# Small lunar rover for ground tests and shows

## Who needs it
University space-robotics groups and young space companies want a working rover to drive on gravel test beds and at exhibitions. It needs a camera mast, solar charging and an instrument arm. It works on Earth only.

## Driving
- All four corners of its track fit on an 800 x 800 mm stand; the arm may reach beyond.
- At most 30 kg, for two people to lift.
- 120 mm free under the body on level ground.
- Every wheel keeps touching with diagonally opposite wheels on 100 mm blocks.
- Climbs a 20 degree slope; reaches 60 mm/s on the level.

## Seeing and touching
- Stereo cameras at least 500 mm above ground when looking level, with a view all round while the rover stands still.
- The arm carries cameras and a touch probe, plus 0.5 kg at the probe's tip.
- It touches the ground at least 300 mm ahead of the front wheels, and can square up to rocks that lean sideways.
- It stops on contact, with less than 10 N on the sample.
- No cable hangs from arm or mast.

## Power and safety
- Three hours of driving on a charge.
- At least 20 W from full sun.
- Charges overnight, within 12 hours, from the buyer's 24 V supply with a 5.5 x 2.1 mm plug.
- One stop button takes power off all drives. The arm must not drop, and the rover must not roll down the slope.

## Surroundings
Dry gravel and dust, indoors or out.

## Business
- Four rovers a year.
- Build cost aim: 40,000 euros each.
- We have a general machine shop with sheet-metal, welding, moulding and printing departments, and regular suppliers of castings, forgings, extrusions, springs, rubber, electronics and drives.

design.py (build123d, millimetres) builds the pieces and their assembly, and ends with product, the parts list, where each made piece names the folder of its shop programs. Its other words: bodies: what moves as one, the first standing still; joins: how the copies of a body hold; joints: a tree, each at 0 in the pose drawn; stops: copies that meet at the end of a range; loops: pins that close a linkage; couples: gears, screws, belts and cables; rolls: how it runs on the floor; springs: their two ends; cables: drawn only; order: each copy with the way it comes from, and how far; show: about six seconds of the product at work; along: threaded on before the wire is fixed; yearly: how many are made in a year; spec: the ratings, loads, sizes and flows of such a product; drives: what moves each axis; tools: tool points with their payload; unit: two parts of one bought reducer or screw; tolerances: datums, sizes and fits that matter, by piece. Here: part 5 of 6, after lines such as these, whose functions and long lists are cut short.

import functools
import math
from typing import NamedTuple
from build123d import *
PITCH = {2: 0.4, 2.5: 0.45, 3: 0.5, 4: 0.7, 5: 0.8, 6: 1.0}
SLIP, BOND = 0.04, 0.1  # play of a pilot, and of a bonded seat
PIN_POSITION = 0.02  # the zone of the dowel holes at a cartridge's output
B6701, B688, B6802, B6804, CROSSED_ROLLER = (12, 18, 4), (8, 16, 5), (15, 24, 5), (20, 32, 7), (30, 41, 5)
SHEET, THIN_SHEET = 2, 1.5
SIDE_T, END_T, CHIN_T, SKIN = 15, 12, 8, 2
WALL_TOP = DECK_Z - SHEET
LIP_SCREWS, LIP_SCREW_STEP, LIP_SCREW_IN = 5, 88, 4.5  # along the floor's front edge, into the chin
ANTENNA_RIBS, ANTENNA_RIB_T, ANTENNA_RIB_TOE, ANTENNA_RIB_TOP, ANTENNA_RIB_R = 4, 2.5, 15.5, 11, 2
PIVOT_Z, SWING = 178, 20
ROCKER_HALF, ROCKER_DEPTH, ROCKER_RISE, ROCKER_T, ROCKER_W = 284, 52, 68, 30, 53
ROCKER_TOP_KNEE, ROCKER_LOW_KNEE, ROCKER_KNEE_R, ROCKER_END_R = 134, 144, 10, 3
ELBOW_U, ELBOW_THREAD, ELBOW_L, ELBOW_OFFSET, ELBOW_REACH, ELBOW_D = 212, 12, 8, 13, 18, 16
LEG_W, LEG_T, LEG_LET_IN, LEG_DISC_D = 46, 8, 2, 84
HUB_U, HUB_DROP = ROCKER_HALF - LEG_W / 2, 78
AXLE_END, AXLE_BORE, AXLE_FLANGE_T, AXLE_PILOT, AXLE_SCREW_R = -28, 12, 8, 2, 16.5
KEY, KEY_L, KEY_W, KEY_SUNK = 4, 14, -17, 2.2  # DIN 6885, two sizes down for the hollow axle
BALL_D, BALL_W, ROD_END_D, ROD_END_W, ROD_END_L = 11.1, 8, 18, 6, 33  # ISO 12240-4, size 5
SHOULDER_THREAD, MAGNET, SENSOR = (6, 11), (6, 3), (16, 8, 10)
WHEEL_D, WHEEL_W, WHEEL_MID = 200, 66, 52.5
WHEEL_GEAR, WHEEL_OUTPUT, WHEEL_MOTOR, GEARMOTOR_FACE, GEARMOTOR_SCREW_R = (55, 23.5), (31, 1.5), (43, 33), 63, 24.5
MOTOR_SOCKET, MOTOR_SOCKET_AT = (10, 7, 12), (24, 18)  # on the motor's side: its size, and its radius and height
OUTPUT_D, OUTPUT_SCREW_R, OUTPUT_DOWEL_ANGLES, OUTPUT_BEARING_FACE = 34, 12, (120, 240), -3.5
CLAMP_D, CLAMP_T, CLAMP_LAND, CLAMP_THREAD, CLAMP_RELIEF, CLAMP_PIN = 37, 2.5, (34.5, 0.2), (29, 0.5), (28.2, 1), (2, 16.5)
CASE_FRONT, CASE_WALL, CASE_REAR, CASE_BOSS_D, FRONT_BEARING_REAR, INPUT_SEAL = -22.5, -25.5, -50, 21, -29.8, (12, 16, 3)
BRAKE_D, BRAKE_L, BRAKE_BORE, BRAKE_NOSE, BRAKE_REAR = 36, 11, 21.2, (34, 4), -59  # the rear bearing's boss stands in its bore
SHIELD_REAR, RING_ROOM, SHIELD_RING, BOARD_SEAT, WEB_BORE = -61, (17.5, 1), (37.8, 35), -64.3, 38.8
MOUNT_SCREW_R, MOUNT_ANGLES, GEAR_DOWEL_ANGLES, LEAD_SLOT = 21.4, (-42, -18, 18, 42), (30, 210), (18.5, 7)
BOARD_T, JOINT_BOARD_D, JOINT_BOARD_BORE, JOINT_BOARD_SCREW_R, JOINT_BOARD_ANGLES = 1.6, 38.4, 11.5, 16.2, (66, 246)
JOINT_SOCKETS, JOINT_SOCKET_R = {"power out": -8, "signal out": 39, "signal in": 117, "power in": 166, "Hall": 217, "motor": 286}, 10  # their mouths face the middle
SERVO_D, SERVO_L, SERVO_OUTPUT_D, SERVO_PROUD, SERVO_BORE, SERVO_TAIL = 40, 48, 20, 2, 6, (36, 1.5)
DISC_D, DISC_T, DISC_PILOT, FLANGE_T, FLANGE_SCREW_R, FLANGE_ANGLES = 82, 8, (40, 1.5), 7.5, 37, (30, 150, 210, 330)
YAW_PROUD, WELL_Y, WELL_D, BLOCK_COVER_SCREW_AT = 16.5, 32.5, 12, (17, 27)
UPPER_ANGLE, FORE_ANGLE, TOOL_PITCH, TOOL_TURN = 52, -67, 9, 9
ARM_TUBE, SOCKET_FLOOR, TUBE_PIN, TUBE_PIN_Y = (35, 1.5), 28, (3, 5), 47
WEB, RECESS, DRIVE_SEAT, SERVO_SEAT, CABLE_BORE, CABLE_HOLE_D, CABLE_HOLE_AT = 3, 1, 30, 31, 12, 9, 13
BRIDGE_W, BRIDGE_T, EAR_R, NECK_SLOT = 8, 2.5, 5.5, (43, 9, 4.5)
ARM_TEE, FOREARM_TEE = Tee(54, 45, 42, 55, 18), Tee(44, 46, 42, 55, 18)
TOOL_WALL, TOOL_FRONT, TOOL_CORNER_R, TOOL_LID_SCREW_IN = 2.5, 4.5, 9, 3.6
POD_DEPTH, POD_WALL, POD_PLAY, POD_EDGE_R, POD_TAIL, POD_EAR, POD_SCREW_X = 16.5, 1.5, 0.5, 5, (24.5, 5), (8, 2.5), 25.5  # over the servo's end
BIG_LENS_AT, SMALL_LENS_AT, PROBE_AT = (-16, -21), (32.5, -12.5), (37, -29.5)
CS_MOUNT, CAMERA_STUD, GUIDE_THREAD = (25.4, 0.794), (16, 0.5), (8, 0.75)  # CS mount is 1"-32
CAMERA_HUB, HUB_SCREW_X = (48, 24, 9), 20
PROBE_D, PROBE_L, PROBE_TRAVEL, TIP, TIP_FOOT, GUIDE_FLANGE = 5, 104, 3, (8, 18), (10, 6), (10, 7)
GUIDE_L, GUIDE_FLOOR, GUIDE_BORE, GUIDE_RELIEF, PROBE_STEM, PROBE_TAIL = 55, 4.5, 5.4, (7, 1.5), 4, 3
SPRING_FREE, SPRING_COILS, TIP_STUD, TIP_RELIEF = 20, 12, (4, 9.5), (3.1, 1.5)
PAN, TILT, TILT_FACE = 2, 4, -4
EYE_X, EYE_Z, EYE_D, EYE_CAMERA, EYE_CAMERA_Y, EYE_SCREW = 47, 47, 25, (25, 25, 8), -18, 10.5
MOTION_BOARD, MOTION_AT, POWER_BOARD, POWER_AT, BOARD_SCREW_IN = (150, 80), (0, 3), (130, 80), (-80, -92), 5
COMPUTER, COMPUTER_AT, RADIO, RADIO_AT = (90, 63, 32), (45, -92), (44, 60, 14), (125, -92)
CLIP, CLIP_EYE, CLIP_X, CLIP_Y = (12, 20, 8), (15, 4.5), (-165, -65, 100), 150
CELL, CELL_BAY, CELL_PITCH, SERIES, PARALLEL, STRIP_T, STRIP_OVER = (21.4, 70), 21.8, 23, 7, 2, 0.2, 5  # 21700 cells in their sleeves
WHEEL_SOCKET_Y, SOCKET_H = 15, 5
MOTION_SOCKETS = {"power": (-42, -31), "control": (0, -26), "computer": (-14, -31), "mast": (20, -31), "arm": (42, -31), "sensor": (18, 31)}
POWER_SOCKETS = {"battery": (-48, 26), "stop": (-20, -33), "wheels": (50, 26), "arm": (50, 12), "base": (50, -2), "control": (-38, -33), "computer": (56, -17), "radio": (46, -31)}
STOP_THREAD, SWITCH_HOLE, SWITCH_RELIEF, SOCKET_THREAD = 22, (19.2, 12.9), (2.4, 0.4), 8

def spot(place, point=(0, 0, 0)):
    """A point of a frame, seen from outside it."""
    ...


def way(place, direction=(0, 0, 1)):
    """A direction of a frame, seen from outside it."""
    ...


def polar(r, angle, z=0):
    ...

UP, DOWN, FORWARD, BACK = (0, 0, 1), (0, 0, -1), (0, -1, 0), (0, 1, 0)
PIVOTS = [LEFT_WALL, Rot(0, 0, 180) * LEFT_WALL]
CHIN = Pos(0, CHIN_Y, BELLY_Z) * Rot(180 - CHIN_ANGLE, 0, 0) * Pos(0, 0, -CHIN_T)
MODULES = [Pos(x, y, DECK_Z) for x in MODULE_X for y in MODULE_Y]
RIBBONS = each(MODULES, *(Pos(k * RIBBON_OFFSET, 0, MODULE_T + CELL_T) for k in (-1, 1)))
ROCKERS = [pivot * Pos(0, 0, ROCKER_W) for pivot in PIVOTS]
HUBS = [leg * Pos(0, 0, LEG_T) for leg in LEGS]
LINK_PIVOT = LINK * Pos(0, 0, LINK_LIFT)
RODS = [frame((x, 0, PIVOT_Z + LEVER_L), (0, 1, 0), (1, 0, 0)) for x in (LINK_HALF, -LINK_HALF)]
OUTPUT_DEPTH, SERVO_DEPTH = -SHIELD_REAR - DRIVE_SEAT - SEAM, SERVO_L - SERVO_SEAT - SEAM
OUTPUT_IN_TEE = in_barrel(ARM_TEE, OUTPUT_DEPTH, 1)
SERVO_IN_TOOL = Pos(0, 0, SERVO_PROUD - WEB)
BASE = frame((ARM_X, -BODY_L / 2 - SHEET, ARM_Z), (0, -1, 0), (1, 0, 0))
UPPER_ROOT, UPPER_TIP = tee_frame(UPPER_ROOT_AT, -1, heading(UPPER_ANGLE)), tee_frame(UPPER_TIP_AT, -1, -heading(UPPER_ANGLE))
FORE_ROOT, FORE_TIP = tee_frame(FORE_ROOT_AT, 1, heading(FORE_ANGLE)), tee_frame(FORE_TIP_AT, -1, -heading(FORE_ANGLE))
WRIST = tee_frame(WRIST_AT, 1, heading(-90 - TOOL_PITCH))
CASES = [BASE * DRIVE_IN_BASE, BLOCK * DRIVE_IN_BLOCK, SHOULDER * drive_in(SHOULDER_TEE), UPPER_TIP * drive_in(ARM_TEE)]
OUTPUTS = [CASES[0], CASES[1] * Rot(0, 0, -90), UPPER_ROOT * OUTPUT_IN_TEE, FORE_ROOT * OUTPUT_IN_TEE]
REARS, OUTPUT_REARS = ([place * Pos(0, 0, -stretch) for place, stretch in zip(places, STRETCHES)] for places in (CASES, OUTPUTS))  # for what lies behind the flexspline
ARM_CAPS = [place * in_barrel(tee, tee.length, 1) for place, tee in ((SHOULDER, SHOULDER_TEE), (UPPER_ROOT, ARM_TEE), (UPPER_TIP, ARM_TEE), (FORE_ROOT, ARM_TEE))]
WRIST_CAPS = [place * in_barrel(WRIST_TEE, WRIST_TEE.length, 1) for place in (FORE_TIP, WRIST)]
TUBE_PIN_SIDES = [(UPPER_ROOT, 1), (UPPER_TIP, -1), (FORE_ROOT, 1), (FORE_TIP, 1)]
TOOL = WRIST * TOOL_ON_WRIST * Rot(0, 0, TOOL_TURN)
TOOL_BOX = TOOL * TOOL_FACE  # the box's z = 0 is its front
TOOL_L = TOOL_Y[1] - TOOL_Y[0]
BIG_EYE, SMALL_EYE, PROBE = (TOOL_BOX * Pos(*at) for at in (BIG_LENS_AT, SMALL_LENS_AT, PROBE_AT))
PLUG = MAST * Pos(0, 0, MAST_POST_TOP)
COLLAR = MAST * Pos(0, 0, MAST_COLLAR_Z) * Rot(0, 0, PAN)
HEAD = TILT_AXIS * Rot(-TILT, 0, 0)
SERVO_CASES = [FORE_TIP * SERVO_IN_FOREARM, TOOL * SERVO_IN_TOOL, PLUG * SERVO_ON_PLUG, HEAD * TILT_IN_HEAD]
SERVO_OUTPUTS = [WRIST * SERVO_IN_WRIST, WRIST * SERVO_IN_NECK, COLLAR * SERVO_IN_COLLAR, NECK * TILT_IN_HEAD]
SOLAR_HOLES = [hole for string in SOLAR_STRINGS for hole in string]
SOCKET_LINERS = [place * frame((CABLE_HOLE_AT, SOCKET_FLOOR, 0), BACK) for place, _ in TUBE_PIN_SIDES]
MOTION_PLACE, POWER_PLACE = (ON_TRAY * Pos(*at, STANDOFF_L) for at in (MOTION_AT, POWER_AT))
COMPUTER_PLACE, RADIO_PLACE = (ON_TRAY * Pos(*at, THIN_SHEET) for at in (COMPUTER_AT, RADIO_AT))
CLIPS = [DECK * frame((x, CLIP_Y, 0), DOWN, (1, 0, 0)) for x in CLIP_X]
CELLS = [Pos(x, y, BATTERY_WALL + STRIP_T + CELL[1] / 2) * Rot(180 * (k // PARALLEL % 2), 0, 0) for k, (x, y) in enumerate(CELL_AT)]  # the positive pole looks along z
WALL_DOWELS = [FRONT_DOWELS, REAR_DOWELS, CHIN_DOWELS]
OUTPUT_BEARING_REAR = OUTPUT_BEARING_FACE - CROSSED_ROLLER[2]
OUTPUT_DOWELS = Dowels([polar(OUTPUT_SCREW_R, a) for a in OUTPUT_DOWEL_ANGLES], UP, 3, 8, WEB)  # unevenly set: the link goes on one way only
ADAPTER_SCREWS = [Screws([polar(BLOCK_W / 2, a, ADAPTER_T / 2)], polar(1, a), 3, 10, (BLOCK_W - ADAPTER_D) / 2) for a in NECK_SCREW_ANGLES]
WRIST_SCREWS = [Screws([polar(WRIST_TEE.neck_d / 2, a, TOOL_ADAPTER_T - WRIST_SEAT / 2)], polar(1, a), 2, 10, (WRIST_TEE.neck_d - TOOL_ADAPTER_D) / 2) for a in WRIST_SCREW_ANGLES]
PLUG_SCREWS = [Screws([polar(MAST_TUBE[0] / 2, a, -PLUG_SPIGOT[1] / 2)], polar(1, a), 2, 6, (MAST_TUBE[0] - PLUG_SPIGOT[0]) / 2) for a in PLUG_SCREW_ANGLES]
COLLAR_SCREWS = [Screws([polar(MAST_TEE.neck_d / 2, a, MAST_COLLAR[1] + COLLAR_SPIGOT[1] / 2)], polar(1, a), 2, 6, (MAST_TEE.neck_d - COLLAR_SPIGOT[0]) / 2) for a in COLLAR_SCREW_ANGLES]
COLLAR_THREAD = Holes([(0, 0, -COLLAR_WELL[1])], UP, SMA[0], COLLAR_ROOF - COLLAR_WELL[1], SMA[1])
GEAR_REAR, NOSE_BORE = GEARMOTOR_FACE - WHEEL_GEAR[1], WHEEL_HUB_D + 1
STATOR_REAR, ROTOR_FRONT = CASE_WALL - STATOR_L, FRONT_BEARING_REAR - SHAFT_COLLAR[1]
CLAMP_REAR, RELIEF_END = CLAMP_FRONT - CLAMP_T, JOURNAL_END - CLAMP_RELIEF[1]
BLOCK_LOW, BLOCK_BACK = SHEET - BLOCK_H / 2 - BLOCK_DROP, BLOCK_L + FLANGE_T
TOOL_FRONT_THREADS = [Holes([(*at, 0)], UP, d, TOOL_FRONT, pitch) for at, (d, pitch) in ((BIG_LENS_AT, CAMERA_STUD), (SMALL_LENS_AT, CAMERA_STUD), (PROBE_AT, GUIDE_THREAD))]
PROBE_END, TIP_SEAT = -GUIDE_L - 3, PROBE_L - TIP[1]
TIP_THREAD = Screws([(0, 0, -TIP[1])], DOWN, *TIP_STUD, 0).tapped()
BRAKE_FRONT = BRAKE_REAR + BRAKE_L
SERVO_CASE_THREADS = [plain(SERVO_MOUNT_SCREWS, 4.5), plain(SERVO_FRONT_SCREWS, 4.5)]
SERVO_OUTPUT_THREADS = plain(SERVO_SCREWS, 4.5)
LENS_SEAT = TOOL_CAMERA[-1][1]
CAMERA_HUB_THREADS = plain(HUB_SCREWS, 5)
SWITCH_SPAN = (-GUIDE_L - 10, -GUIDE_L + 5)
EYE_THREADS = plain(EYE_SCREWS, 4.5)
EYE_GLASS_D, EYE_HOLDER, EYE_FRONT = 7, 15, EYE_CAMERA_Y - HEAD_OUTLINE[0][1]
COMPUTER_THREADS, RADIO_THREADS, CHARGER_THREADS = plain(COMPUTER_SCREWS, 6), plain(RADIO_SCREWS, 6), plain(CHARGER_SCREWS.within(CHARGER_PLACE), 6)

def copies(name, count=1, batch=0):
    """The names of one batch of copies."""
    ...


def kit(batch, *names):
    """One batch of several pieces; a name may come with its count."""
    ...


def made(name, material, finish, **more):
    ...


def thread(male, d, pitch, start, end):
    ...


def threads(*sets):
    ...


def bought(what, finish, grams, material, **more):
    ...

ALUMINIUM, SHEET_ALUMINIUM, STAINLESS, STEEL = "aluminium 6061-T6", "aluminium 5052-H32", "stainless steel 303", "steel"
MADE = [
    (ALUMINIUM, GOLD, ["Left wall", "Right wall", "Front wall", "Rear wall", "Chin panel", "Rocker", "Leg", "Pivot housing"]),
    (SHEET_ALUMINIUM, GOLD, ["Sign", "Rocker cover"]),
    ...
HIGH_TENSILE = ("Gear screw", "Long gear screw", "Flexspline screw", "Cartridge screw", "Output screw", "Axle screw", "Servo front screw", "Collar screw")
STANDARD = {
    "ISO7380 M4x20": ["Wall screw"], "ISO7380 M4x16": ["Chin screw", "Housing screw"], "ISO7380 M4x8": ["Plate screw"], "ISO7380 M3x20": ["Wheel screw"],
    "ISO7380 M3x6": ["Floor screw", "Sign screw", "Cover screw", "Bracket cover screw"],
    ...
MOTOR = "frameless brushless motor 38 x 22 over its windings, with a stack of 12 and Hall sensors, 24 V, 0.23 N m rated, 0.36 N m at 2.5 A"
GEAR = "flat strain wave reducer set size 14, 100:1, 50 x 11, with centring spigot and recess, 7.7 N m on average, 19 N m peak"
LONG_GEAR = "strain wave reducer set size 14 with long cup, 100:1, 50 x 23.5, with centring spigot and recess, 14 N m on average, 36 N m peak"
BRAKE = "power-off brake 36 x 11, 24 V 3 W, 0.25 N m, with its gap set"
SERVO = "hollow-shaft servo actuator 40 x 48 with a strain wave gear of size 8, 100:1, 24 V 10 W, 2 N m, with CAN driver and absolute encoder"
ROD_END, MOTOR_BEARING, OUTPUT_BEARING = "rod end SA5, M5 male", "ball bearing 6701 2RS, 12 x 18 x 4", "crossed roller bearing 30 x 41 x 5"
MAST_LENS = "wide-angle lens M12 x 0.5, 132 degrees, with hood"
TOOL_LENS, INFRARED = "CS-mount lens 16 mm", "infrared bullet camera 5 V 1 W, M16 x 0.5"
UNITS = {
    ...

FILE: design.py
    "Shoulder screw": bought("shoulder screw ISO 7379, 8 x 10, M6", "blackened steel", 11, STEEL, threads=[thread(True, SHOULDER_THREAD[0], 1, (0, 0, 0), (0, 0, -SHOULDER_THREAD[1]))]),
    "Angle sensor": bought("Hall angle sensor 5 V", "black plastic", 3, "PA6"),
    "Rod end": bought(ROD_END, "zinc steel", 11, STEEL, threads=[thread(True, 5, PITCH[5], (0, -13, 0), (0, -ROD_END_L, 0))]),
    "Rod end ball": bought(ROD_END, "chrome", 3, STEEL),
    "Stator": bought(MOTOR, "copper", 80, STEEL),
    "Rotor": bought(MOTOR, "nickel", 22, STEEL),
    "Motor bearing outer": bought(MOTOR_BEARING, "steel", 2, STEEL),
    "Motor bearing inner": bought(MOTOR_BEARING, "steel", 1.1, STEEL),
    "Wave washer": bought("wave spring washer 17.8 x 14.5 x 0.2, 1.4 high when free, 45 N at 0.6", "blackened steel", 0.1, "spring steel"),  # more than the wave generator's thrust of 34 N
    "Input seal": bought("lip seal 12 x 16 x 3", "black rubber", 0.5, "rubber NBR"),
    "Tube bush": bought("plain bearing bush 9 x 11 x 2", "grey plastic", 0.1, "PTFE"),
    "Brake": bought(BRAKE, "blackened steel", 48, STEEL),
    "Brake disc": bought(BRAKE, "steel", 7, STEEL),
    "Wave generator": bought(GEAR, "steel", 22, STEEL),
    "Flexspline": bought(GEAR, "steel", 10, STEEL),
    "Circular spline": bought(GEAR, "steel", 30, STEEL),
    "Long wave generator": bought(LONG_GEAR, "steel", 24, STEEL),
    "Long flexspline": bought(LONG_GEAR, "steel", 15, STEEL),
    "Long circular spline": bought(LONG_GEAR, "steel", 41, STEEL),
    "Output bearing outer": bought(OUTPUT_BEARING, "steel", 13, STEEL),
    "Output bearing inner": bought(OUTPUT_BEARING, "steel", 8, STEEL),
    "Output encoder ring": bought("encoder magnet ring 16 x 11 x 3, N42, magnetised across", "nickel", 2.4, "NdFeB"),
    "Servo": bought(SERVO, "aluminium", 155, "aluminium", threads=threads(*SERVO_CASE_THREADS)),
    "Servo output": bought(SERVO, "steel", 15, STEEL, threads=threads(SERVO_OUTPUT_THREADS)),
    "Tool lens": bought(TOOL_LENS, "#141416 paint", 40, "aluminium", threads=[thread(True, *CS_MOUNT, (0, 0, 0), (0, 0, -4))]),
    "Tool lens glass": bought(TOOL_LENS, "#10163a plastic", 10, "glass"),
    "Tool camera": bought(
        "round camera 5 MP, 5 V 1.5 W, with CS mount, on a stud M16 x 0.5", "#141416 paint", 60, "aluminium",
        threads=[thread(True, *CAMERA_STUD, (0, 0, 0), (0, 0, -TOOL_FRONT)), thread(False, *CS_MOUNT, (0, 0, LENS_SEAT), (0, 0, LENS_SEAT - 6))]),
    "Camera hub": bought("serialiser hub for two cameras and a switch input, fed over its coaxial line, 5 V 1 A out", "black paint", 16, "aluminium", threads=threads(CAMERA_HUB_THREADS)),
    "Infrared camera": bought(INFRARED, "#141416 paint", 35, "aluminium", threads=[thread(True, *CAMERA_STUD, (0, 0, 0), (0, 0, -14))]),
    "Infrared camera glass": bought(INFRARED, "#10163a plastic", 3, "glass"),
    "Probe switch": bought("light barrier 5 V in an M8 x 0.75 cap", "black plastic", 2, "PA6", threads=[thread(False, *GUIDE_THREAD, (0, 0, SWITCH_SPAN[1]), (0, 0, -GUIDE_L))]),
    "Mast camera": bought("board camera 5 MP, 5 V 1.5 W, M12 holder", "black plastic", 12, "PA6", threads=[*threads(EYE_THREADS), thread(False, 12, 0.5, (0, 0, EYE_HOLDER), (0, 0, EYE_CAMERA[2]))]),
    "Mast lens": bought(MAST_LENS, "#0c0d14 plastic", 9, "aluminium", threads=[thread(True, 12, 0.5, (0, 0, EYE_HOLDER), (0, 0, EYE_CAMERA[2] + 1))]),
    "Mast lens glass": bought(MAST_LENS, "clear", 0.3, "glass"),
    "Vision computer": bought("vision computer with inertial unit, 12 V 10 W", "black paint", 190, "aluminium", threads=threads(COMPUTER_THREADS)),
    "Radio": bought("radio modem 5 V 3 W, two SMA ports", "aluminium", 50, "aluminium", threads=threads(RADIO_THREADS)),
    "Solar charger": bought("tracking buck-boost charger 29.4 V 30 W, limited to 1.2 A at any voltage of the pack, with four solar inputs and a fused 24 V input, for 6 to 30 V, each behind a diode", "aluminium", 55, "aluminium", threads=threads(CHARGER_THREADS)),
    "Cell": bought("lithium cell 21700, 3.6 V 18.2 Wh", "#3d8f5a plastic", 69, "nickel-plated steel"),
    "Cell link": bought("punched nickel strip 33 x 33 x 0.2", "nickel", 1.7, "nickel"),
    "Cell tab": bought("nickel strip 10 x 33 x 0.2 with a tongue", "nickel", 0.7, "nickel"),
    "Cell ring": bought("self-adhesive insulating ring for a 21700 cell", "#4d6b58 plastic", 0.05, "fish paper"),
    "Battery pad": bought("foam tape 8 x 3", "black foam", 0.5, "foam"),
    "Battery manager": bought("battery protection board 7S 20 A with balancer and thermistor", "blue plastic", 35, "FR4"),
    **{f"{name} fuse": bought(f"blade fuse 32 V {amps} A in a holder with a lid", "black plastic", 12, "PA6") for name, amps in (("Main", 15), ("Charge", 3))},
    "Stop button": bought("latching emergency stop button 22 mm, 24 V 3 A", "red plastic", 28, "PA6", threads=[thread(True, STOP_THREAD, 1, (0, 0, 0), (0, 0, -12))]),
    "Stop button nut": bought("panel nut M22 x 1", "black plastic", 2, "PA6", threads=[thread(False, STOP_THREAD, 1, (0, 0, 5), (0, 0, 0))]),
    "Main switch": bought("snap-in rocker switch 30 V 20 A", "black plastic", 5, "PA6"),
}
PIECES = {name: entry for material, finish, names in MADE for one in names for name, entry in made(one, material, finish).items()}
PIECES |= {name: {"bought": size} | ({"finish": "stainless steel"} if "screw" in name and name not in HIGH_TENSILE else {}) for size, names in STANDARD.items() for name in names} | UNITS
PIECES["Probe guide"]["threads"] = [thread(True, *GUIDE_THREAD, (0, 0, -GUIDE_RELIEF[1]), (0, 0, -GUIDE_L))]
PIECES["Output hub"]["threads"] = [thread(True, *CLAMP_THREAD, (0, 0, CLAMP_REAR), (0, 0, RELIEF_END))]
PIECES["Hub clamp"]["threads"] = [thread(False, *CLAMP_THREAD, (0, 0, OUTPUT_BEARING_REAR), (0, 0, CLAMP_REAR))]
PIECES["Tool box"]["threads"] = threads(TOOL_FRONT_THREADS[2])
PIECES["Probe"]["threads"] = [thread(True, TIP_STUD[0], PITCH[TIP_STUD[0]], (0, 0, TIP_SEAT + TIP_STUD[1]), (0, 0, TIP_SEAT + TIP_RELIEF[1]))]
PIECES["Probe tip"]["threads"] = threads(TIP_THREAD)
PIECES["Antenna collar"]["threads"] = threads(COLLAR_THREAD)
PIECES["Probe clip"]["flexible"] = True

# Bodies
SIDES, WHEELS = ["left", "right"], ["front left wheel", "rear left wheel", "rear right wheel", "front right wheel"]
AXES = ["base roll", "shoulder yaw", "shoulder pitch", "elbow"]
LINKS = ["chassis", "bracket", "shoulder", "upper arm", "forearm", "wrist", "tool"]


def stationary(k):
    """What of a cartridge stands with its case."""
    motor = kit(k, "Motor case", "Case dowel", "End shield", "Tube bush", "Wave washer", "Stator", ("Motor bearing outer", 2), "Input seal", "Brake", "Joint board", ("Joint board screw", 2), ("Cartridge screw", 8))
    return motor + kit(k, "Circular spline", "Gear housing", ("Gear dowel", 2), ("Gear screw", 6), "Output bearing outer", "Bearing ring", "Output seal", ("Ring screw", 12))


def driven(k):
    return kit(k, "Flexspline", ("Flexspline screw", 9), "Hub clamp", "Output hub", ("Output dowel", 2), "Output bearing inner", "Wire tube", "Ring carrier", "Output encoder ring", ("Output screw", 6))


def closure(k):
    """The cap of the k-th barrel end, with what holds it."""
    size, n = ("Arm", k) if k < len(ARM_CAPS) else ("Wrist", k - len(ARM_CAPS))
    return kit(n, f"{size} bridge") + kit(k, ("Bridge screw", 2)) + kit(n, f"{size} O-ring", f"{size} cap") + kit(k, "Cap screw")


def servo_driven(k):
    return kit(k, "Servo output", "Servo dowel", ("Servo output screw", 4), "Web grommet")


def corner(k):
    return kit(k, "Leg", ("Leg screw", 3), "Drive housing", ("Housing screw", 4), "Wheel gearmotor", ("Gearmotor screw", 6), "Rocker cover", "Elbow nut", "Cable elbow") + kit(k + 4, "Cable elbow", "Elbow nut")


BODIES = {"chassis": []}
for k, side in enumerate(SIDES):
    BODIES[f"{side} rocker"] = kit(k, "Rocker", "Pivot axle", ("Stop pin", 2), "Lever key", "Lever", "Set screw", "Axle circlip", ("Axle screw", 4), ("Cover screw", 8), ("Pivot bearing inner", 2), "Rod screw") + kit(2 * k, "Rod end ball") + corner(2 * k) + corner(2 * k + 1)
    BODIES[f"{side} rod"] = kit(k, "Tie rod", ("Rod end", 2), ("Lock nut", 2))
BODIES["cross link"] = ["Cross link-1", "Link magnet-1", *copies("Link bearing outer", 2), *copies("Rod screw", 2, 1), "Rod end ball-2", "Rod end ball-4"]
BODIES |= {name: kit(k, "Wheel", ("Wheel screw", 6), ("Wheel dowel", 2), "Gearmotor output") for k, name in enumerate(WHEELS)}
BODIES |= {f"{name} rotor": kit(k, "Rotor", "Rotor shaft", "Tube seal", ("Motor bearing inner", 2), "Brake disc", "Wave generator", "Generator circlip") for k, name in enumerate(AXES)}
BODIES |= {
    "bracket": driven(0) + stationary(1) + kit(0, "Base disc", "Flange dowel", "Arm bracket", ("Flange screw", 4), "Bracket cover", ("Bracket cover screw", 2)),
    "shoulder": driven(1) + stationary(2) + closure(0) + kit(0, "Neck adapter", ("Neck dowel", 2), ("Neck screw", 3), "Shoulder housing"),
    "upper arm": driven(2) + stationary(3) + closure(1) + closure(2) + kit(0, "Output tee", "Upper tube", "Drive tee", ("Tube pin", 2), ("Socket grommet", 2)),
    "forearm": driven(3) + closure(3) + closure(4) + kit(1, "Output tee", ("Tube pin", 2), ("Socket grommet", 2)) + kit(0, "Forearm tube", "Forearm tee", "Servo", ("Servo screw", 4)),
    "wrist": servo_driven(0) + servo_driven(1) + closure(5) + kit(0, "Wrist housing", "Tool adapter", ("Wrist screw", 3)),
    "tool": kit(1, "Servo") + kit(0, ("Servo front screw", 4), "Tool box", "Tool pod", ("Pod screw", 2), "Tool lid", ("Tool lid screw", 4), "Camera hub", ("Camera hub screw", 2))
    + kit(0, "Tool camera", "Tool lens", "Tool lens glass", "Infrared camera", "Infrared camera glass", "Probe guide", "Probe bush", "Tail bush", "Probe spring", "Probe switch"),
    "probe": kit(0, "Probe", "Probe tip", "Probe clip"),
    "neck": servo_driven(2) + servo_driven(3) + kit(0, "Mast collar", ("Collar screw", 3), "Mast tee", "Tilt bearing outer"),
    "head": kit(0, "Drive cheek", "Idle cheek", "Tilt axle", "Tilt bearing inner", "Head base", "Head shell", ("Head screw", 8), ("Mast camera", 2), ("Mast lens", 2), ("Mast lens glass", 2), ("Mast camera screw", 4), "Dome", ("Dome screw", 6), "Mascot") + ["Servo-4", *copies("Servo screw", 4, 2)],
}


# Joints. The arm's ranges are counted from straight or level, less the pose as drawn; the controller keeps the tool box off the forearm and the arm off the body.
def hinge(name, on, moves, place, span=None, axis=None, **more):
    return {"name": name, "type": "hinge", "on": on, "moves": moves, "at": spot(place), "axis": axis or way(place), **({"range": span} if span else {}), **more}


def less(low, high, pose):
    return [low - pose, high - pose]


RAISING = (-1, 0, 0)
ARM_JOINTS = [
    hinge("base roll", "chassis", "bracket", CASES[0], [-90, 90]),
    hinge("shoulder yaw", "bracket", "shoulder", CASES[1], [-90, 90]),
    hinge("shoulder pitch", "shoulder", "upper arm", CASES[2], less(-30, 100, UPPER_ANGLE), RAISING),
    hinge("elbow", "upper arm", "forearm", CASES[3], less(-140, 140, FORE_ANGLE - UPPER_ANGLE), RAISING),
    hinge("wrist pitch", "forearm", "wrist", SERVO_CASES[0], less(-120, 120, -90 - TOOL_PITCH - FORE_ANGLE), RAISING),
    hinge("tool turn", "wrist", "tool", TOOL, less(-150, 150, TOOL_TURN)),
    hinge("pan", "chassis", "neck", SERVO_CASES[2], less(-170, 170, PAN)),
    hinge("tilt", "neck", "head", HEAD, less(-40, 40, TILT), way(HEAD, RAISING)),
]
JOINTS = [
    *(hinge(f"{side} rocker", "chassis", f"{side} rocker", PIVOTS[k] * Pos(0, 0, SIDE_T), [-SWING, SWING], holds_by="load") for k, side in enumerate(SIDES)),
    hinge("cross link", "chassis", "cross link", LINK_PIVOT * Pos(0, 0, B688[2])),
    *({"name": f"{side} rod", "type": "ball", "on": f"{side} rocker", "moves": f"{side} rod", "at": spot(RODS[k]), "axis": way(RODS[k]), "range": {"tilt": [-22, 22], "lean": [-22, 22], "turn": [-3, 3]}} for k, side in enumerate(SIDES)),
    *(hinge(name, f"{SIDES[k // 2]} rocker", name, HUBS[k] * Pos(0, 0, WHEEL_MID), axis=(1, 0, 0)) for k, name in enumerate(WHEELS)),
    *ARM_JOINTS,
    *(hinge(f"{name} rotor", LINKS[k], f"{name} rotor", REARS[k] * Pos(0, 0, CASE_WALL), axis=ARM_JOINTS[k]["axis"]) for k, name in enumerate(AXES)),
    {"name": "probe", "type": "slide", "on": "tool", "moves": "probe", "at": spot(PROBE), "axis": way(PROBE, DOWN), "range": [0, PROBE_TRAVEL]},
]

LINK_TEES = ("Output tee-1", "Drive tee-1", "Output tee-2", "Forearm tee-1")
PINNED = (
    ("Case dowel", 1, "Motor case", "press"), ("Gear dowel", 2, "Gear housing", "press"), ("Output dowel", 2, "Output hub", "press"),
    ("Wheel dowel", 2, "Gearmotor output", "glue"), ("Servo dowel", 1, "Servo output", "glue"),
)
WALL_DOWEL_COPIES = [copies("Wall dowel", 4, 0), copies("Wall dowel", 4, 1), copies("Wall dowel", 2, 4)]
JOINS = [
    *([module, "Deck-1", "glue"] for module in copies("Solar module", 6) + copies("Front solar module", 2)),
    *([pin, wall, "press"] for pins, batch in zip(WALL_DOWELS, WALL_DOWEL_COPIES) for pin, wall in zip(batch, ["Left wall-1"] * len(pins.points) + ["Right wall-1"] * len(pins.points))),
    *([*kit(k, "Antenna post", other), "glue"] for k in range(2) for other in ("Antenna foot", "Antenna collar")),
    *([*kit(k, "Pivot seal", "Pivot housing"), "press"] for k in range(2)),
    *([pin, *kit(k, "Pivot axle"), "press"] for k in range(2) for pin in copies("Stop pin", 2, k)),
    *([*kit(k, clip, groove), "snap"] for k in range(2) for clip, groove in (("Pivot circlip", "Pivot housing"), ("Axle circlip", "Pivot axle"))),
    *([pin, *kit(k, holder), how] for k in range(4) for name, count, holder, how in PINNED for pin in copies(name, count, k)),
    *([pin, holder, "press"] for pin, holder in (("Base dowel-1", "Base drum-1"), ("Flange dowel-1", "Base disc-1"), ("Neck dowel-1", "Neck adapter-1"), ("Neck dowel-2", "Neck adapter-1"), ("Mast pin-1", "Mast foot-1"))),
    *([race, "Cross link-1", "press"] for race in copies("Link bearing outer", 2)),
    ["Link magnet-1", "Cross link-1", "glue"], ["Angle sensor-1", "Link bracket-1", "glue"],
    *([*kit(k, one, other), "glue"] for k in range(4) for one, other in (("Stator", "Motor case"), ("Brake", "End shield"), ("Rotor", "Rotor shaft"), ("Wire tube", "Output hub"), ("Ring carrier", "Wire tube"), ("Output encoder ring", "Ring carrier"))),  # each against a shoulder
    *([*kit(k, one, other), how] for k in range(4) for one, other, how in (("Generator circlip", "Rotor shaft", "snap"), ("Tube bush", "End shield", "press"), ("Input seal", "Motor case", "press"))),
    *([*kit(2 * k, "Motor bearing outer"), *kit(k, "Motor case"), "press"] for k in range(4)),
    *([tee, link, "glue"] for tee, link in (("Output tee-1", "Upper tube-1"), ("Drive tee-1", "Upper tube-1"), ("Output tee-2", "Forearm tube-1"), ("Forearm tee-1", "Forearm tube-1"))),
    *([pin, tee, "press"] for pin, tee in zip(copies("Tube pin", 4), LINK_TEES)),
    ["Probe clip-1", "Probe-1", "snap"], ["Probe bush-1", "Probe guide-1", "press"], ["Tail bush-1", "Probe guide-1", "press"],
    *([grommet, "Deck-1", "glue"] for grommet in copies("Deck grommet", len(SOLAR_HOLES)) + copies("Antenna grommet", 2) + copies("Cable clip", len(CLIPS))),
    *([grommet, wall, "glue"] for grommet, wall in zip(copies("Web grommet", 4), ("Wrist housing-1", "Tool adapter-1", "Mast collar-1", "Mast tee-1"))),
    *([grommet, tee, "glue"] for grommet, tee in zip(copies("Socket grommet", 4), LINK_TEES)),
    ["Mast post-1", "Mast foot-1", "glue"], ["Mascot-1", "Head shell-1", "glue"],
    ["Tilt bearing outer-1", "Mast tee-1", "press"], ["Tilt axle-1", "Idle cheek-1", "glue"],
    *([standoff, "Floor-1" if k < 4 else "Tray-1", "press"] for k, standoff in enumerate(copies("Standoff", 16))),  # clinched: the sheet flows into a groove under the head
    *([f"Cell link-{k + 1}", cell, "weld"] for k in range(SERIES - 1) for cell in copies("Cell", 2, k) + copies("Cell", 2, k + 1)),  # spot welds
    *([f"Cell tab-{k + 1}", cell, "weld"] for k in range(2) for cell in copies("Cell", 2, k * (SERIES - 1))),
    *([*kit(k, "Cell ring", "Cell"), "glue"] for k in range(len(CELLS))),
    *([part, "Battery case-1", "glue"] for part in [*copies("Cell", len(CELLS)), "Battery base-1"]),
    *([insert, "Battery case-1", "press"] for insert in copies("Battery insert", 4)),
    *([part, "Battery lid-1", "glue"] for part in [*copies("Battery pad", 2), "Battery manager-1", "Main fuse-1", "Charge fuse-1"]),
    ["Main switch-1", "Rear wall-1", "snap"],
]


# Tolerances
def output_face(place=Location(), pilot=OUTPUT_D, hole=OUTPUT_DOWELS.slip().d):
    """Where a link sits on a cartridge. The two dowels carry the torque, so their holes stay round and close, and are placed from the face and the pilot."""
    datums = [spot(place, (OUTPUT_SCREW_R, 0, 0)), spot(place, (pilot / 2, 0, -RECESS / 2))]
    holes = [{"at": spot(place, point), "d": hole, "size": "H7", "position": PIN_POSITION} for point in OUTPUT_DOWELS.points]
    return {"general": "ISO 2768-mK", "datums": datums, "features": holes}


TOLERANCES = {
    "Output hub": output_face(pilot=OUTPUT_D - SLIP, hole=OUTPUT_DOWELS.pressed().d),
    "Base disc": output_face(), "Neck adapter": output_face(), "Output tee": output_face(OUTPUT_IN_TEE),
}


# Order of assembly
def put(names, place=None, direction=UP, travel=60, **more):
    step = {"put": [names] if isinstance(names, str) else names, **more}
    return step | {"from": way(place, direction), "travel": travel} if place else step


def put_along(names, place, *moves):
    return {"put": names, "path": [[travel * v for v in way(place, direction)] for direction, travel in moves]}


def group(name, *steps):
    return {"group": name, "steps": list(steps)}


def bearing(name, n):
    return [f"{name} outer-{n}", f"{name} inner-{n}"]


def close(k):
    place, (bar, *screws, seal, lid, screw) = (ARM_CAPS + WRIST_CAPS)[k], closure(k)
    return [put(step, place, UP, 20) for step in (bar, screws, seal, lid, screw)]


def cartridge(k):
    case = CASES[k]
    shield = group(
        f"shield {k + 1}",
        put(kit(k, "End shield")),
        *(put(step, case, UP, 15) for step in (kit(k, "Tube bush"), kit(k, "Wave washer"), bearing("Motor bearing", 2 * k + 2), kit(k, "Brake", "Brake disc"))))
    hub = group(
        f"hub {k + 1}",
        put(kit(k, "Output hub")),
        put(copies("Output dowel", 2, k), case, UP, 10),
        put(bearing("Output bearing", k + 1), case, DOWN, 15),
        put(kit(k, "Hub clamp"), case, DOWN, 10))
    gear = group(
        f"gear {k + 1}",
        put(kit(k, "Gear housing")),
        put(copies("Gear dowel", 2, k), case, DOWN, 15),
        hub, put(f"@hub {k + 1}", case, UP, 15),
        group(f"ring {k + 1}", put(kit(k, "Bearing ring")), put(kit(k, "Output seal"), case, DOWN, 5)),
        put(f"@ring {k + 1}", case, UP, 10),
        put(copies("Ring screw", 12, k), case, UP, 10),
        *(put(step, case, DOWN, 40) for step in (kit(k, "Flexspline"), copies("Flexspline screw", 9, k), kit(k, "Circular spline"))))
    return group(
        f"cartridge {k + 1}",
        put(kit(k, "Motor case")),
        put(bearing("Motor bearing", 2 * k + 1), case, DOWN, 30),
        put(kit(k, "Stator"), case, DOWN, 30),
        put(kit(k, "Case dowel"), case, DOWN, 15),
        group(f"rotor {k + 1}", put(kit(k, "Rotor shaft")), put(kit(k, "Tube seal"), case, UP, 20), put(kit(k, "Rotor"), case, DOWN, 30)),
        put(f"@rotor {k + 1}", case, DOWN, 40),
        shield, put(f"@shield {k + 1}", case, DOWN, 25),
        put(kit(k, "Input seal"), case, UP, 15),
        put(kit(k, "Wave generator"), case, UP, 15),
        put(kit(k, "Generator circlip"), case, UP, 10),
        gear, put(f"@gear {k + 1}", case, UP, 25),
        put(copies("Gear screw", 6, k), case, DOWN, 65),
        put(kit(k, "Wire tube"), case, DOWN, 85),
        group(f"encoder {k + 1}", put(kit(k, "Ring carrier")), put(kit(k, "Output encoder ring"), case, DOWN, 10)),
        put(f"@encoder {k + 1}", case, DOWN, 15),
        put(kit(k, "Joint board"), case, DOWN, 15),
        put(copies("Joint board screw", 2, k), case, DOWN, 15))

def fit_cartridge(k):
    return [cartridge(k), put(f"@cartridge {k + 1}", CASES[k], UP, 95), put(copies("Cartridge screw", 8, k), CASES[k], DOWN, 50)]


def wheel_drive(k):
    """The elbow is aimed upward and locked in the bare leg, and its lead is plugged to the motor before the leg shuts the housing."""
    hub = HUBS[k]
    return group(
        f"wheel drive {k + 1}",
        put(kit(k, "Drive housing")),
        put(kit(k, "Wheel gearmotor", "Gearmotor output"), hub, DOWN, 70),
        put(copies("Gearmotor screw", 6, k), hub, UP, 20),
        put(copies("Wheel dowel", 2, k), hub, UP, 15),
        group(f"leg {k + 1}", put(kit(k, "Leg")), put(kit(k + 4, "Cable elbow"), hub, DOWN, 15), put(kit(k + 4, "Elbow nut"), hub, UP, 15)),
        put(f"@leg {k + 1}", hub, DOWN, 20),
        put(copies("Housing screw", 4, k), hub, DOWN, 25))


def suspension(k):
    pivot, ends = PIVOTS[k], (2 * k, 2 * k + 1)
    boss = group(
        f"pivot {k + 1}",
        put(kit(k, "Pivot housing")),
        *(put(step, pivot, DOWN, 65) for step in (kit(k, "Pivot seal"), bearing("Pivot bearing", 2 * k + 2), kit(k, "Pivot spacer"), bearing("Pivot bearing", 2 * k + 1), kit(k, "Pivot circlip"))))
    beam = group(
        f"rocker {k + 1}",
        put(kit(k, "Rocker")),
        group(f"axle {k + 1}", put(kit(k, "Pivot axle")), put(copies("Stop pin", 2, k), pivot, UP, 20)),
        put(f"@axle {k + 1}", pivot, DOWN, 20),
        put(copies("Axle screw", 4, k), pivot, DOWN, 95),
        *(step for n in ends for step in (
            group(f"cover {n + 1}", put(kit(n, "Rocker cover")), put(kit(n, "Cable elbow"), pivot, DOWN, 15), put(kit(n, "Elbow nut"), pivot, UP, 15)),
            put(f"@cover {n + 1}", pivot, DOWN, 100))),
        put(copies("Cover screw", 8, k), pivot, DOWN, 100),
        *(step for n in ends for step in (
            wheel_drive(n),
            put(f"@wheel drive {n + 1}", pivot, (1 if n % 2 else -1, 0, 0), 90),
            put(copies("Leg screw", 3, n), pivot, DOWN, 100))))
    return [
        boss, put(f"@pivot {k + 1}", pivot, DOWN, 70), put(copies("Pivot screw", 4, k), pivot, UP, 60),
        beam, put(f"@rocker {k + 1}", pivot, UP, 90),
        put_along(kit(k, "Lever key"), pivot, (BACK, KEY_SUNK + 0.5), (DOWN, 25)),
        put(kit(k, "Lever"), pivot, DOWN, 30),
        put(kit(k, "Axle circlip"), pivot, DOWN, 15),
        put(kit(k, "Set screw"), pivot, (0, -1, 0), 40)]


def tie_rod(k):
    rod_ = RODS[k]
    ends = [(2 * k, DOWN), (2 * k + 1, UP)]
    return [
        group(f"rod {k + 1}", put(kit(k, "Tie rod")), *(step for n, out in ends for step in (
            group(f"rod end {n + 1}", put(kit(n, "Rod end", "Rod end ball")), put(kit(n, "Lock nut"), rod_, tuple(-v for v in out), 25)),
            put(f"@rod end {n + 1}", rod_, out, 25)))),
        put(f"@rod {k + 1}", WORLD, UP, 150),
        put(kit(k, "Rod screw"), PIVOTS[k], DOWN, 25),
        put(kit(k + 2, "Rod screw"), WORLD, UP, 150)]


def link_tube(name, tube_, place, k):
    pins = [put(kit(n, "Tube pin"), TUBE_PIN_SIDES[n][0], (0, 0, TUBE_PIN_SIDES[n][1]), 20) for n in (2 * k, 2 * k + 1)]
    ends = [group(f"tee {n + 1}", put(LINK_TEES[n]), put(kit(n, "Socket grommet"), SOCKET_LINERS[n], UP, 40)) for n in (2 * k, 2 * k + 1)]
    return group(name, *ends, put(f"@tee {2 * k + 1}"), put(tube_, place, BACK, 40), put(f"@tee {2 * k + 2}", place, BACK, 40), *pins)


def servo_pair(k):
    return kit(k, "Servo", "Servo output")


def fit_servo(k, place, direction, travel):
    return [group(f"servo {k + 1}", put(servo_pair(k)), put(kit(k, "Servo dowel"), SERVO_OUTPUTS[k], UP, 10)), put(f"@servo {k + 1}", place, direction, travel)]


def side_wall(k):
    """Its dowels locate the end walls and the chin."""
    pins = [(batch[k * len(batch) // 2 :][: len(batch) // 2], dowels.out) for batch, dowels in zip(WALL_DOWEL_COPIES, WALL_DOWELS)]
    return group(f"{SIDES[k]} wall", put(f"{SIDES[k].title()} wall-1"), *(put(names, WORLD, out, 15) for names, out in pins))


WORLD = Location()
ORDER = [
    put("Rear wall-1"),
    *(step for k, side in enumerate(SIDES) for step in (side_wall(k), put(f"@{side} wall", WORLD, FORWARD, 30))),
    put([f"Wall screw-{k}" for k in range(7, 15)], WORLD, BACK, 30),
    put("Front wall-1", WORLD, FORWARD, 30),
    put(copies("Wall screw", 6), WORLD, FORWARD, 30),
    put("Chin panel-1", CHIN, UP, 30),
    put(copies("Chin screw", 6), CHIN, UP, 30),
    put("Centre plate-1", WORLD, FORWARD, 20),
    put(copies("Plate screw", 6), WORLD, FORWARD, 20),
    *suspension(0), *suspension(1),
    put("Link bracket-1", WORLD, UP, 190),
    put(copies("Bracket screw", 2), WORLD, BACK, 30),
    group("cross link", put("Cross link-1"), put(bearing("Link bearing", 2), WORLD, DOWN, 30), put(bearing("Link bearing", 1), WORLD, DOWN, 30), put("Link magnet-1", WORLD, BACK, 15)),
    put("@cross link", WORLD, UP, 160),
    put("Shoulder screw-1", WORLD, UP, 170),
    put("Angle sensor-1", WORLD, UP, 160),
    *tie_rod(0), *tie_rod(1),
    put(["Stop button-1", "Main switch-1", "Charge socket-1"], WORLD, BACK, 50),
    put(["Stop button nut-1", "Socket nut-1"], WORLD, FORWARD, 45),
    group(
        "arm base",
        put("Base drum-1"), put("Base dowel-1", BASE, DOWN, 40), *fit_cartridge(0),
        put("Base disc-1", BASE, UP, 25), put(copies("Output screw", 6, 0), BASE, UP, 25), put("Flange dowel-1", BASE, UP, 10)),
    put("@arm base", BASE, UP, 60),
    put_along(copies("Base screw", 6), BASE, (DOWN, 75), (BACK, 110)),
    group(
        "floor",
        put("Floor-1"), put(copies("Standoff", 4), WORLD, DOWN, 20),
        group(
            "tray",
            put("Tray-1"), put(copies("Standoff", 16)[4:], WORLD, DOWN, 20),
            put(["Motion board-1", "Power board-1", "Vision computer-1", "Radio-1"], WORLD, UP, 20),
            put(copies("Tray screw", 16)[4:], WORLD, UP, 45),
            put(copies("Unit screw", 4), WORLD, DOWN, 20)),
        put("@tray", WORLD, UP, 20), put(copies("Tray screw", 4), WORLD, UP, 50),
        group(
            "battery",
            put("Battery case-1"), put(copies("Battery insert", 4), WORLD, UP, 90),
            put(copies("Cell", len(CELLS)), WORLD, UP, 80),
            *(put([name for k in range(end, SERIES, 2) for name in copies("Cell ring", PARALLEL, k)], WORLD, out, 10) for end, out in enumerate((UP, DOWN))),
            *(put([*copies("Cell link", SERIES - 1)[end::2], f"Cell tab-{2 - end}"], WORLD, out, 10) for end, out in enumerate((UP, DOWN))),
            put("Battery base-1", WORLD, DOWN, 10),
            group("battery lid", put("Battery lid-1"), put(copies("Battery pad", 2), WORLD, DOWN, 10), put(["Battery manager-1", "Main fuse-1", "Charge fuse-1"], WORLD, UP, 10)),
            put("@battery lid", WORLD, UP, 15), put(copies("Battery lid screw", 4), WORLD, UP, 35)),
        put("@battery", WORLD, UP, 60), put(copies("Battery screw", 4), WORLD, DOWN, 20)),
    put("@floor", WORLD, DOWN, 200),
    put(copies("Floor screw", 10 + LIP_SCREWS), WORLD, DOWN, 100),
    *(step for k in range(4) for step in (put(kit(k, "Wheel"), HUBS[k], UP, 70), put(copies("Wheel screw", 6, k), HUBS[k], UP, 25))),
    group(
        "shoulder",
        put("Arm bracket-1"), *fit_cartridge(1),
        put("Bracket cover-1", WORLD, DOWN, 25), put(copies("Bracket cover screw", 2), WORLD, DOWN, 25),
        put("Neck adapter-1", WORLD, UP, 15), put(copies("Output screw", 6, 1), WORLD, UP, 20), put(copies("Neck dowel", 2), WORLD, UP, 15),
        put("Shoulder housing-1", WORLD, UP, 30), *(put(kit(k, "Neck screw"), OUTPUTS[1], s.out, 12) for k, s in enumerate(ADAPTER_SCREWS))),
    put("@shoulder", BASE, UP, 20), put(copies("Flange screw", 4), BASE, UP, 85),
    *fit_cartridge(2), *close(0),
    link_tube("upper arm", "Upper tube-1", UPPER_ROOT, 0),
    put("@upper arm", OUTPUTS[2], UP, 35), put(copies("Output screw", 6, 2), OUTPUTS[2], UP, 35), *close(1),
    *fit_cartridge(3), *close(2),
    link_tube("forearm", "Forearm tube-1", FORE_ROOT, 1),
    put("@forearm", OUTPUTS[3], UP, 35), put(copies("Output screw", 6, 3), OUTPUTS[3], UP, 35), *close(3),
    *fit_servo(0, SERVO_CASES[0], UP, 45), put(copies("Servo screw", 4, 0), SERVO_CASES[0], DOWN, 30), *close(4),
    put("Wrist housing-1", SERVO_OUTPUTS[0], UP, 25), put("Web grommet-1", SERVO_OUTPUTS[0], UP, 40), put(copies("Servo output screw", 4, 0), SERVO_OUTPUTS[0], UP, 40), *close(5),
    group(
        "tool box",
        put("Tool box-1"), *fit_servo(1, TOOL, DOWN, 50), put(copies("Servo front screw", 4), TOOL, UP, 15),
        put("Tool adapter-1", TOOL, UP, 15), put("Web grommet-2", TOOL, UP, 15), put(copies("Servo output screw", 4, 1), TOOL, UP, 20)),
    put("@tool box", TOOL, DOWN, 15), *(put(kit(k, "Wrist screw"), SERVO_OUTPUTS[1], s.out, 15) for k, s in enumerate(WRIST_SCREWS)),
    put("Tool pod-1", TOOL, DOWN, 20), put(copies("Pod screw", 2), TOOL, DOWN, 20),
    put("Tool camera-1", TOOL_BOX, UP, 15), put(["Tool lens-1", "Tool lens glass-1"], TOOL_BOX, UP, 15), put(["Infrared camera-1", "Infrared camera glass-1"], TOOL_BOX, UP, 25),
    group(
        "probe",
        put("Probe guide-1"), put("Tail bush-1", PROBE, DOWN, 10), put("Probe spring-1", PROBE, UP, 65), put("Probe bush-1", PROBE, UP, 10),
        put("Probe-1", PROBE, UP, 70), put("Probe clip-1", PROBE, BACK, 10), put("Probe tip-1", PROBE, UP, 20)),
    put("@probe", PROBE, UP, 65), put("Probe switch-1", PROBE, DOWN, 40),
    group("tool lid", put("Tool lid-1"), put("Camera hub-1", TOOL_BOX, UP, 10), put(copies("Camera hub screw", 2), TOOL_BOX, DOWN, 15)),
    put("@tool lid", TOOL_BOX, DOWN, 20), put(copies("Tool lid screw", 4), TOOL_BOX, DOWN, 15),
    group(
        "head",
        put("Post plug-1"), *fit_servo(2, WORLD, UP, 15), put(copies("Servo screw", 4, 1), WORLD, DOWN, 20),
        put("Mast collar-1", WORLD, UP, 10), put("Web grommet-3", WORLD, UP, 30), put(copies("Servo output screw", 4, 2), WORLD, UP, 30),
        put("Mast tee-1", WORLD, UP, 15), *(put(kit(k, "Collar screw"), COLLAR, s.out, 15) for k, s in enumerate(COLLAR_SCREWS)),
        *fit_servo(3, HEAD, (-1, 0, 0), 35), put("Web grommet-4", HEAD, (1, 0, 0), 45), put(copies("Servo output screw", 4, 3), HEAD, (1, 0, 0), 45),
        put("Drive cheek-1", HEAD, (-1, 0, 0), 25), put(copies("Servo screw", 4, 2), HEAD, (-1, 0, 0), 25),
        put(bearing("Tilt bearing", 1), HEAD, (1, 0, 0), 15), put("Tilt axle-1", HEAD, (1, 0, 0), 15), put("Idle cheek-1", HEAD, (1, 0, 0), 20),
        group("cameras", put("Head base-1"), put(copies("Mast camera", 2), HEAD, FORWARD, 35), put(copies("Mast camera screw", 4), HEAD, BACK, 20)),
        put("@cameras", HEAD, UP, 15), put(copies("Head screw", 4), HEAD, UP, 50),
        put("Head shell-1", HEAD, UP, 50), put(copies("Head screw", 4, 1), HEAD, DOWN, 20),
        *(put(kit(k, "Mast lens", "Mast lens glass"), HEAD, FORWARD, 25) for k in range(2)),
        put("Mascot-1", HEAD, UP, 20), put("Dome-1", HEAD, UP, 35), put(copies("Dome screw", 6), HEAD, UP, 40)),
    # The deck closes the body. Its leads are plugged while it stands on its right edge, as it does again for fuses and battery
    group(
        "deck",
        put("Deck-1"), put(copies("Deck grommet", len(SOLAR_HOLES)) + copies("Antenna grommet", 2) + copies("Cable clip", len(CLIPS)), WORLD, DOWN, 10),
        put(copies("Solar module", len(MODULES)) + copies("Bus ribbon", len(RIBBONS)) + copies("Front solar module", 2) + copies("Front ribbon", 2), WORLD, UP, 10),
        put("Solar charger-1", WORLD, DOWN, 10), put(copies("Unit screw", 2, 2), WORLD, UP, 15),
        put(copies("Antenna foot", 2), WORLD, UP, 10), put(copies("Antenna screw", 2 * ANTENNA_RIBS), WORLD, DOWN, 15),
        put(copies("Antenna post", 2), WORLD, UP, 25),
        *(step for k in range(2) for step in (
            group(f"antenna {k + 1}", put(kit(k, "Antenna collar")), put(kit(k, "Antenna socket"), WORLD, DOWN, 25)),
            put(f"@antenna {k + 1}", WORLD, UP, 30), put(kit(k, "Whip", "Whip base"), WORLD, UP, 15))),
        put("Mast foot-1", WORLD, UP, 10), put(copies("Mast screw", 4), WORLD, DOWN, 25), put("Mast post-1", WORLD, UP, 20), put("Mast pin-1", WORLD, BACK, 15)),
    put("@deck", WORLD, UP, 40),
    put(copies("Deck screw", 14), WORLD, UP, 20),
    put("Sign-1", WORLD, UP, 30), put(copies("Sign screw", 2), WORLD, BACK, 20),
    # The head's bus and coaxial lines wait at the top of the post, and are plugged there
    put("@head", WORLD, UP, 35), *(put(kit(k, "Plug screw"), PLUG, s.out, 15) for k, s in enumerate(PLUG_SCREWS)),
]


BEND, BUS, COAX, LEAD, WHEEL_CABLE, SLEEVE = 3.3, 2, 1.4, 3, 5, 11
ARM_LEAD, RIBBON_LEAD = 1.5, 1  # the arm's flat twin of 0.5 mm2 and its signal cable; the flat leads of motor, Hall sensors and brake
BESIDE = 1.2  # of the middle of a servo's hollow shaft
MOTOR_LEAD, COIL_R = 1.5, 28.5  # a wheel motor's flat lead: its slack of 130 lies round the motor


def on(body, place, *points):
    return [(body, Vector(spot(place, point))) for point in points]


def inside(*points):
    return on("chassis", WORLD, *points)


def cable(d, *stretches, finish="black rubber"):
    """Straight runs from corner to corner, joined by bends of BEND diameters."""
    bodies, points = zip(*(corner for stretch in stretches for corner in stretch))
    through = [(bodies[0], points[0], points[1] - points[0])]
    for body, a, b, c in zip(bodies[1:], points, points[1:], points[2:]):
        before, after = (b - a).normalized(), (c - b).normalized()
        half = math.radians(before.get_angle(after)) / 2
        back, rise = BEND * d * math.tan(half), BEND * d * (1 / math.cos(half) - 1)
        if half > 0.1:
            through += [(body, b - before * back, before), (body, b + (after - before).normalized() * rise, before + after), (body, b + after * back, after)]
        else:
            through.append((body, b, before + after))
    through.append((bodies[-1], points[-1], points[-1] - points[-2]))
    kept = [p for p, q in zip(through, through[1:]) if (p[1] - q[1]).length > 0.5] + through[-1:]
    return {"d": d, "finish": finish, "through": [[body, [round(v, 3) for v in point], [round(v, 4) for v in along.normalized()]] for body, point, along in kept]}


def plug(board, name, z, shift=0):
    """Straight up from a socket of the motion or the power board, to the height z."""
    place, (x, y) = (MOTION_PLACE, MOTION_SOCKETS[name]) if board == "motion" else (POWER_PLACE, POWER_SOCKETS[name])
    x, y, top = spot(place, (x + shift, y, BOARD_T + SOCKET_H))
    return inside((x, y, top), (x, y, z))


def upright(place, point, z):
    x, y, start = spot(place, point)
    return inside((x, y, start), (x, y, z))


def rearward(place, length, shift=0):
    """Forward from the terminals of a part in the rear wall."""
    return on("chassis", place, (shift, 0, -length), (shift, 0, -length - 25))


def wheel_cables(k):
    side, end = 1 - k // 2 * 2, k % 2 * 2 - 1
    body, rocker, edge = f"{SIDES[k // 2]} rocker", ROCKERS[k // 2], MOTION_BOARD[0] / 2
    lane, mouth, w = end * (WHEEL_CABLE / 2 + 0.2), ELBOW_REACH, -THIN_SHEET - ELBOW_OFFSET
    leg_w, leg_v, reach = LEG_LET_IN - LEG_T - ELBOW_OFFSET, mouth - HUB_DROP, end * (ROCKER_HALF + 13)
    stub, motor_rear, (socket_r, socket_z) = ELBOW_L - THIN_SHEET, GEAR_REAR - WHEEL_MOTOR[1], MOTOR_SOCKET_AT
    coil = [polar(COIL_R, 45 * n, motor_rear - 1.3 + 2.5 * n) for n in range(6)]
    deep = stub + BEND * WHEEL_CABLE
    return [
        cable(
            WHEEL_CABLE, on("chassis", MOTION_PLACE, *((side * x, side * end * WHEEL_SOCKET_Y, SOCKET_H) for x in (edge - 4, edge + 30))), on("chassis", PIVOTS[k // 2], (lane, 0, AXLE_END - 30)),
            on(body, rocker, (lane, 0, deep), (end * ROCKER_LOW_KNEE, 0, deep), (end * ELBOW_U, ROCKER_RISE, deep), (end * ELBOW_U, ROCKER_RISE, stub))),
        cable(SLEEVE, on(body, rocker, (end * (ELBOW_U + mouth - 5), ROCKER_RISE, w), (reach, ROCKER_RISE, w), (reach, 12, w), (end * HUB_U, leg_v + 30, leg_w), (end * HUB_U, leg_v - 5, leg_w))),
        cable(MOTOR_LEAD, on(body, HUBS[k], (0, 0, ELBOW_L - LEG_T), (0, 0, coil[0][2]), *coil, *((-MOTOR_SOCKET[0] / 2 - x, -socket_r - 1, socket_z) for x in (6, 0))))]


BOARD_TOP = BOARD_SEAT - BOARD_T
TURN_OUT = ARM_TEE.length / 2 + CABLE_HOLE_AT - OUTPUT_DEPTH  # where the cables leave the axis, beyond an output face
AT_SOCKET, TURN_IN, OVER_ALL = (BOARD_TOP - height for height in (1.3, 3.7, 4.5))  # the heights at which cables cross a joint board
LANES = {"coax": (2.2, 130), "power": (0, 10), "signal": (-2.2, -110)}  # side by side on their way, and at an angle round the middle of a wire tube


def mouth(name, back=0):
    """Of a joint board's socket, or so far in front of it."""
    return polar(JOINT_SOCKET_R - back, -JOINT_SOCKETS[name], AT_SOCKET)


def in_tube(line, z):
    return polar(1.8, LANES[line][1], z)


def arriving(k, line, reach):
    """Toward a joint board, from so far aside."""
    return on(LINKS[k], REARS[k], (reach, LANES[line][0], TURN_IN))


def plugged(k, line):
    return on(LINKS[k], REARS[k], (1.5, LANES[line][0], TURN_IN), mouth(f"{line} in", 3), mouth(f"{line} in"))


def leaving(k, line, behind=None):
    """From a joint board's socket, or from behind the board, through the wire tube and on to the next joint."""
    lane, body = LANES[line][0], LINKS[k + 1]
    start = on(LINKS[k], REARS[k], *([in_tube(line, behind)] if behind else [mouth(f"{line} out"), in_tube(line, AT_SOCKET)]))
    if k == 0:
        return start + on(body, OUTPUTS[0], (lane, 0, WELL_RUN)) + arriving(1, line, WELL_Y)
    if k == 1:
        return start + on(body, OUTPUTS[1], *((x, -lane, WEB + 1.6) for x in (0, NECK_SLOT[0] / 2 - 2.5))) + arriving(2, line, OVER_BOARD)
    start += on(body, OUTPUTS[k], (0, lane, TURN_OUT), (MOUTH, lane, TURN_OUT))
    if k == 2:
        return start + on(body, REARS[3], *((x, lane, IN_DRIVE_TEE) for x in (MOUTH, SOCKET_FLOOR))) + arriving(3, line, OVER_BOARD)
    return start + on(body, FORE_TIP, (CABLE_HOLE_AT + 1, MOUTH, lane))


def motor_leads(k):
    """Past the brake in the shield's slot, round the board's edge and over it."""
    y, step = -LEAD_SLOT[0] - 0.15, BRAKE_FRONT - BRAKE_NOSE[1]
    runs = ((-1.4, "Hall"), (0, "motor"), (1.4, "motor"))
    starts = [[(x, y + 0.9, STATOR_REAR), (x, y, step)] for x, _ in runs[:2]] + [[(runs[2][0], y, BRAKE_REAR + 3)]]
    return [cable(RIBBON_LEAD, on(LINKS[k], REARS[k], *start, (x, y, OVER_ALL), (x, -2, OVER_ALL), mouth(name, 3), mouth(name)), finish="red rubber") for start, (x, name) in zip(starts, runs)]


WELL_RUN, SERVO_SOCKET_R, MOUTH = BLOCK_BACK + DISC_T - WELL_Y, 9, ARM_TEE.reach
OVER_BOARD, IN_DRIVE_TEE = 16, SHIELD_REAR + DRIVE_SEAT - ARM_TEE.length / 2 - CABLE_HOLE_AT
IN_POD = spot(SERVO_IN_TOOL)[2] - SERVO_L - BEND * COAX
SERVO_REAR = SERVO_SEAT - FOREARM_TEE.length / 2
COMPUTER_FRONT, COMPUTER_PORT_Z = -COMPUTER[1] / 2, COMPUTER[2] - 5


def camera_port(x):
    return on("chassis", COMPUTER_PLACE, (x, COMPUTER_FRONT, 10), (x, COMPUTER_FRONT - 25, 10))


def from_deck(lane, z):
    """Through the clips under the deck to its right edge, and down to the height z."""
    return inside(*((CLIP_X[0] - 25, CLIP_Y + lane, height) for height in (CLIP_Z, z)))


CLIP_Z, HUB_FACE, OFF_BASE = WALL_TOP - CLIP[2] / 2, CAMERA_HUB[2] - TOOL_L, TURN_IN - 25
ARM_CABLES = [
    cable(ARM_LEAD, plug("power", "base", 215), inside((130, -150, 215)), arriving(0, "power", 45), plugged(0, "power"), finish="red rubber"),
    cable(ARM_LEAD, plug("motion", "arm", 210), inside((125, -145, 210)), arriving(0, "signal", 45), plugged(0, "signal")),
    cable(ARM_LEAD, plug("power", "arm", 225), leaving(0, "power", OFF_BASE), plugged(1, "power"), finish="red rubber"),
    *(cable(ARM_LEAD, leaving(k, "power"), plugged(k + 1, "power"), finish="red rubber") for k in (1, 2)),
    *(cable(ARM_LEAD, leaving(k, "signal"), plugged(k + 1, "signal")) for k in range(3)),
    *(cable(ARM_LEAD, leaving(3, line), on("forearm", FORE_TIP, *((SERVO_REAR + x, SERVO_SOCKET_R, LANES[line][0]) for x in (BEND * ARM_LEAD, 0)))) for line in ("power", "signal")),
    cable(BUS, on("forearm", SERVO_CASES[0], (0, -BESIDE, 2 - SERVO_L)), on("wrist", WRIST, (1, 0, -BESIDE)), on("tool", SERVO_CASES[1], (0, -BESIDE, 2 - SERVO_L))),
    cable(
        COAX, camera_port(25), leaving(0, "coax", OFF_BASE), *(leaving(k, "coax", TURN_IN) for k in (1, 2, 3)), on("forearm", FORE_TIP, (CABLE_HOLE_AT + 1, 0, -BESIDE)), on("wrist", WRIST, (0, 0, BESIDE)),
        on("tool", TOOL, (0, BESIDE, IN_POD), (0, POD_TAIL[0], IN_POD), (0, POD_TAIL[0], -14)), on("tool", TOOL_BOX, (0, -14, HUB_FACE))),
    cable(COAX, on("tool", TOOL_BOX, *((x, BIG_LENS_AT[1], z) for x, z in ((-14, HUB_FACE), (-14, HUB_FACE + 8), (-25, HUB_FACE + 25), (-25, -20), (-21, -10), (-21, -TOOL_FRONT))))),
    cable(COAX, on("tool", TOOL_BOX, (24, -13, HUB_FACE), (24, -13, HUB_FACE + 8), (*SMALL_LENS_AT, HUB_FACE + 25), (*SMALL_LENS_AT, -14))),
    cable(COAX, on("tool", TOOL_BOX, *((x, PROBE_AT[1], z) for x, z in ((22, HUB_FACE), (22, HUB_FACE + 8), (PROBE_AT[0] - GUIDE_FLANGE[0] / 2, HUB_FACE + 8))))),
    *(lead for k in range(len(AXES)) for lead in motor_leads(k)),
]
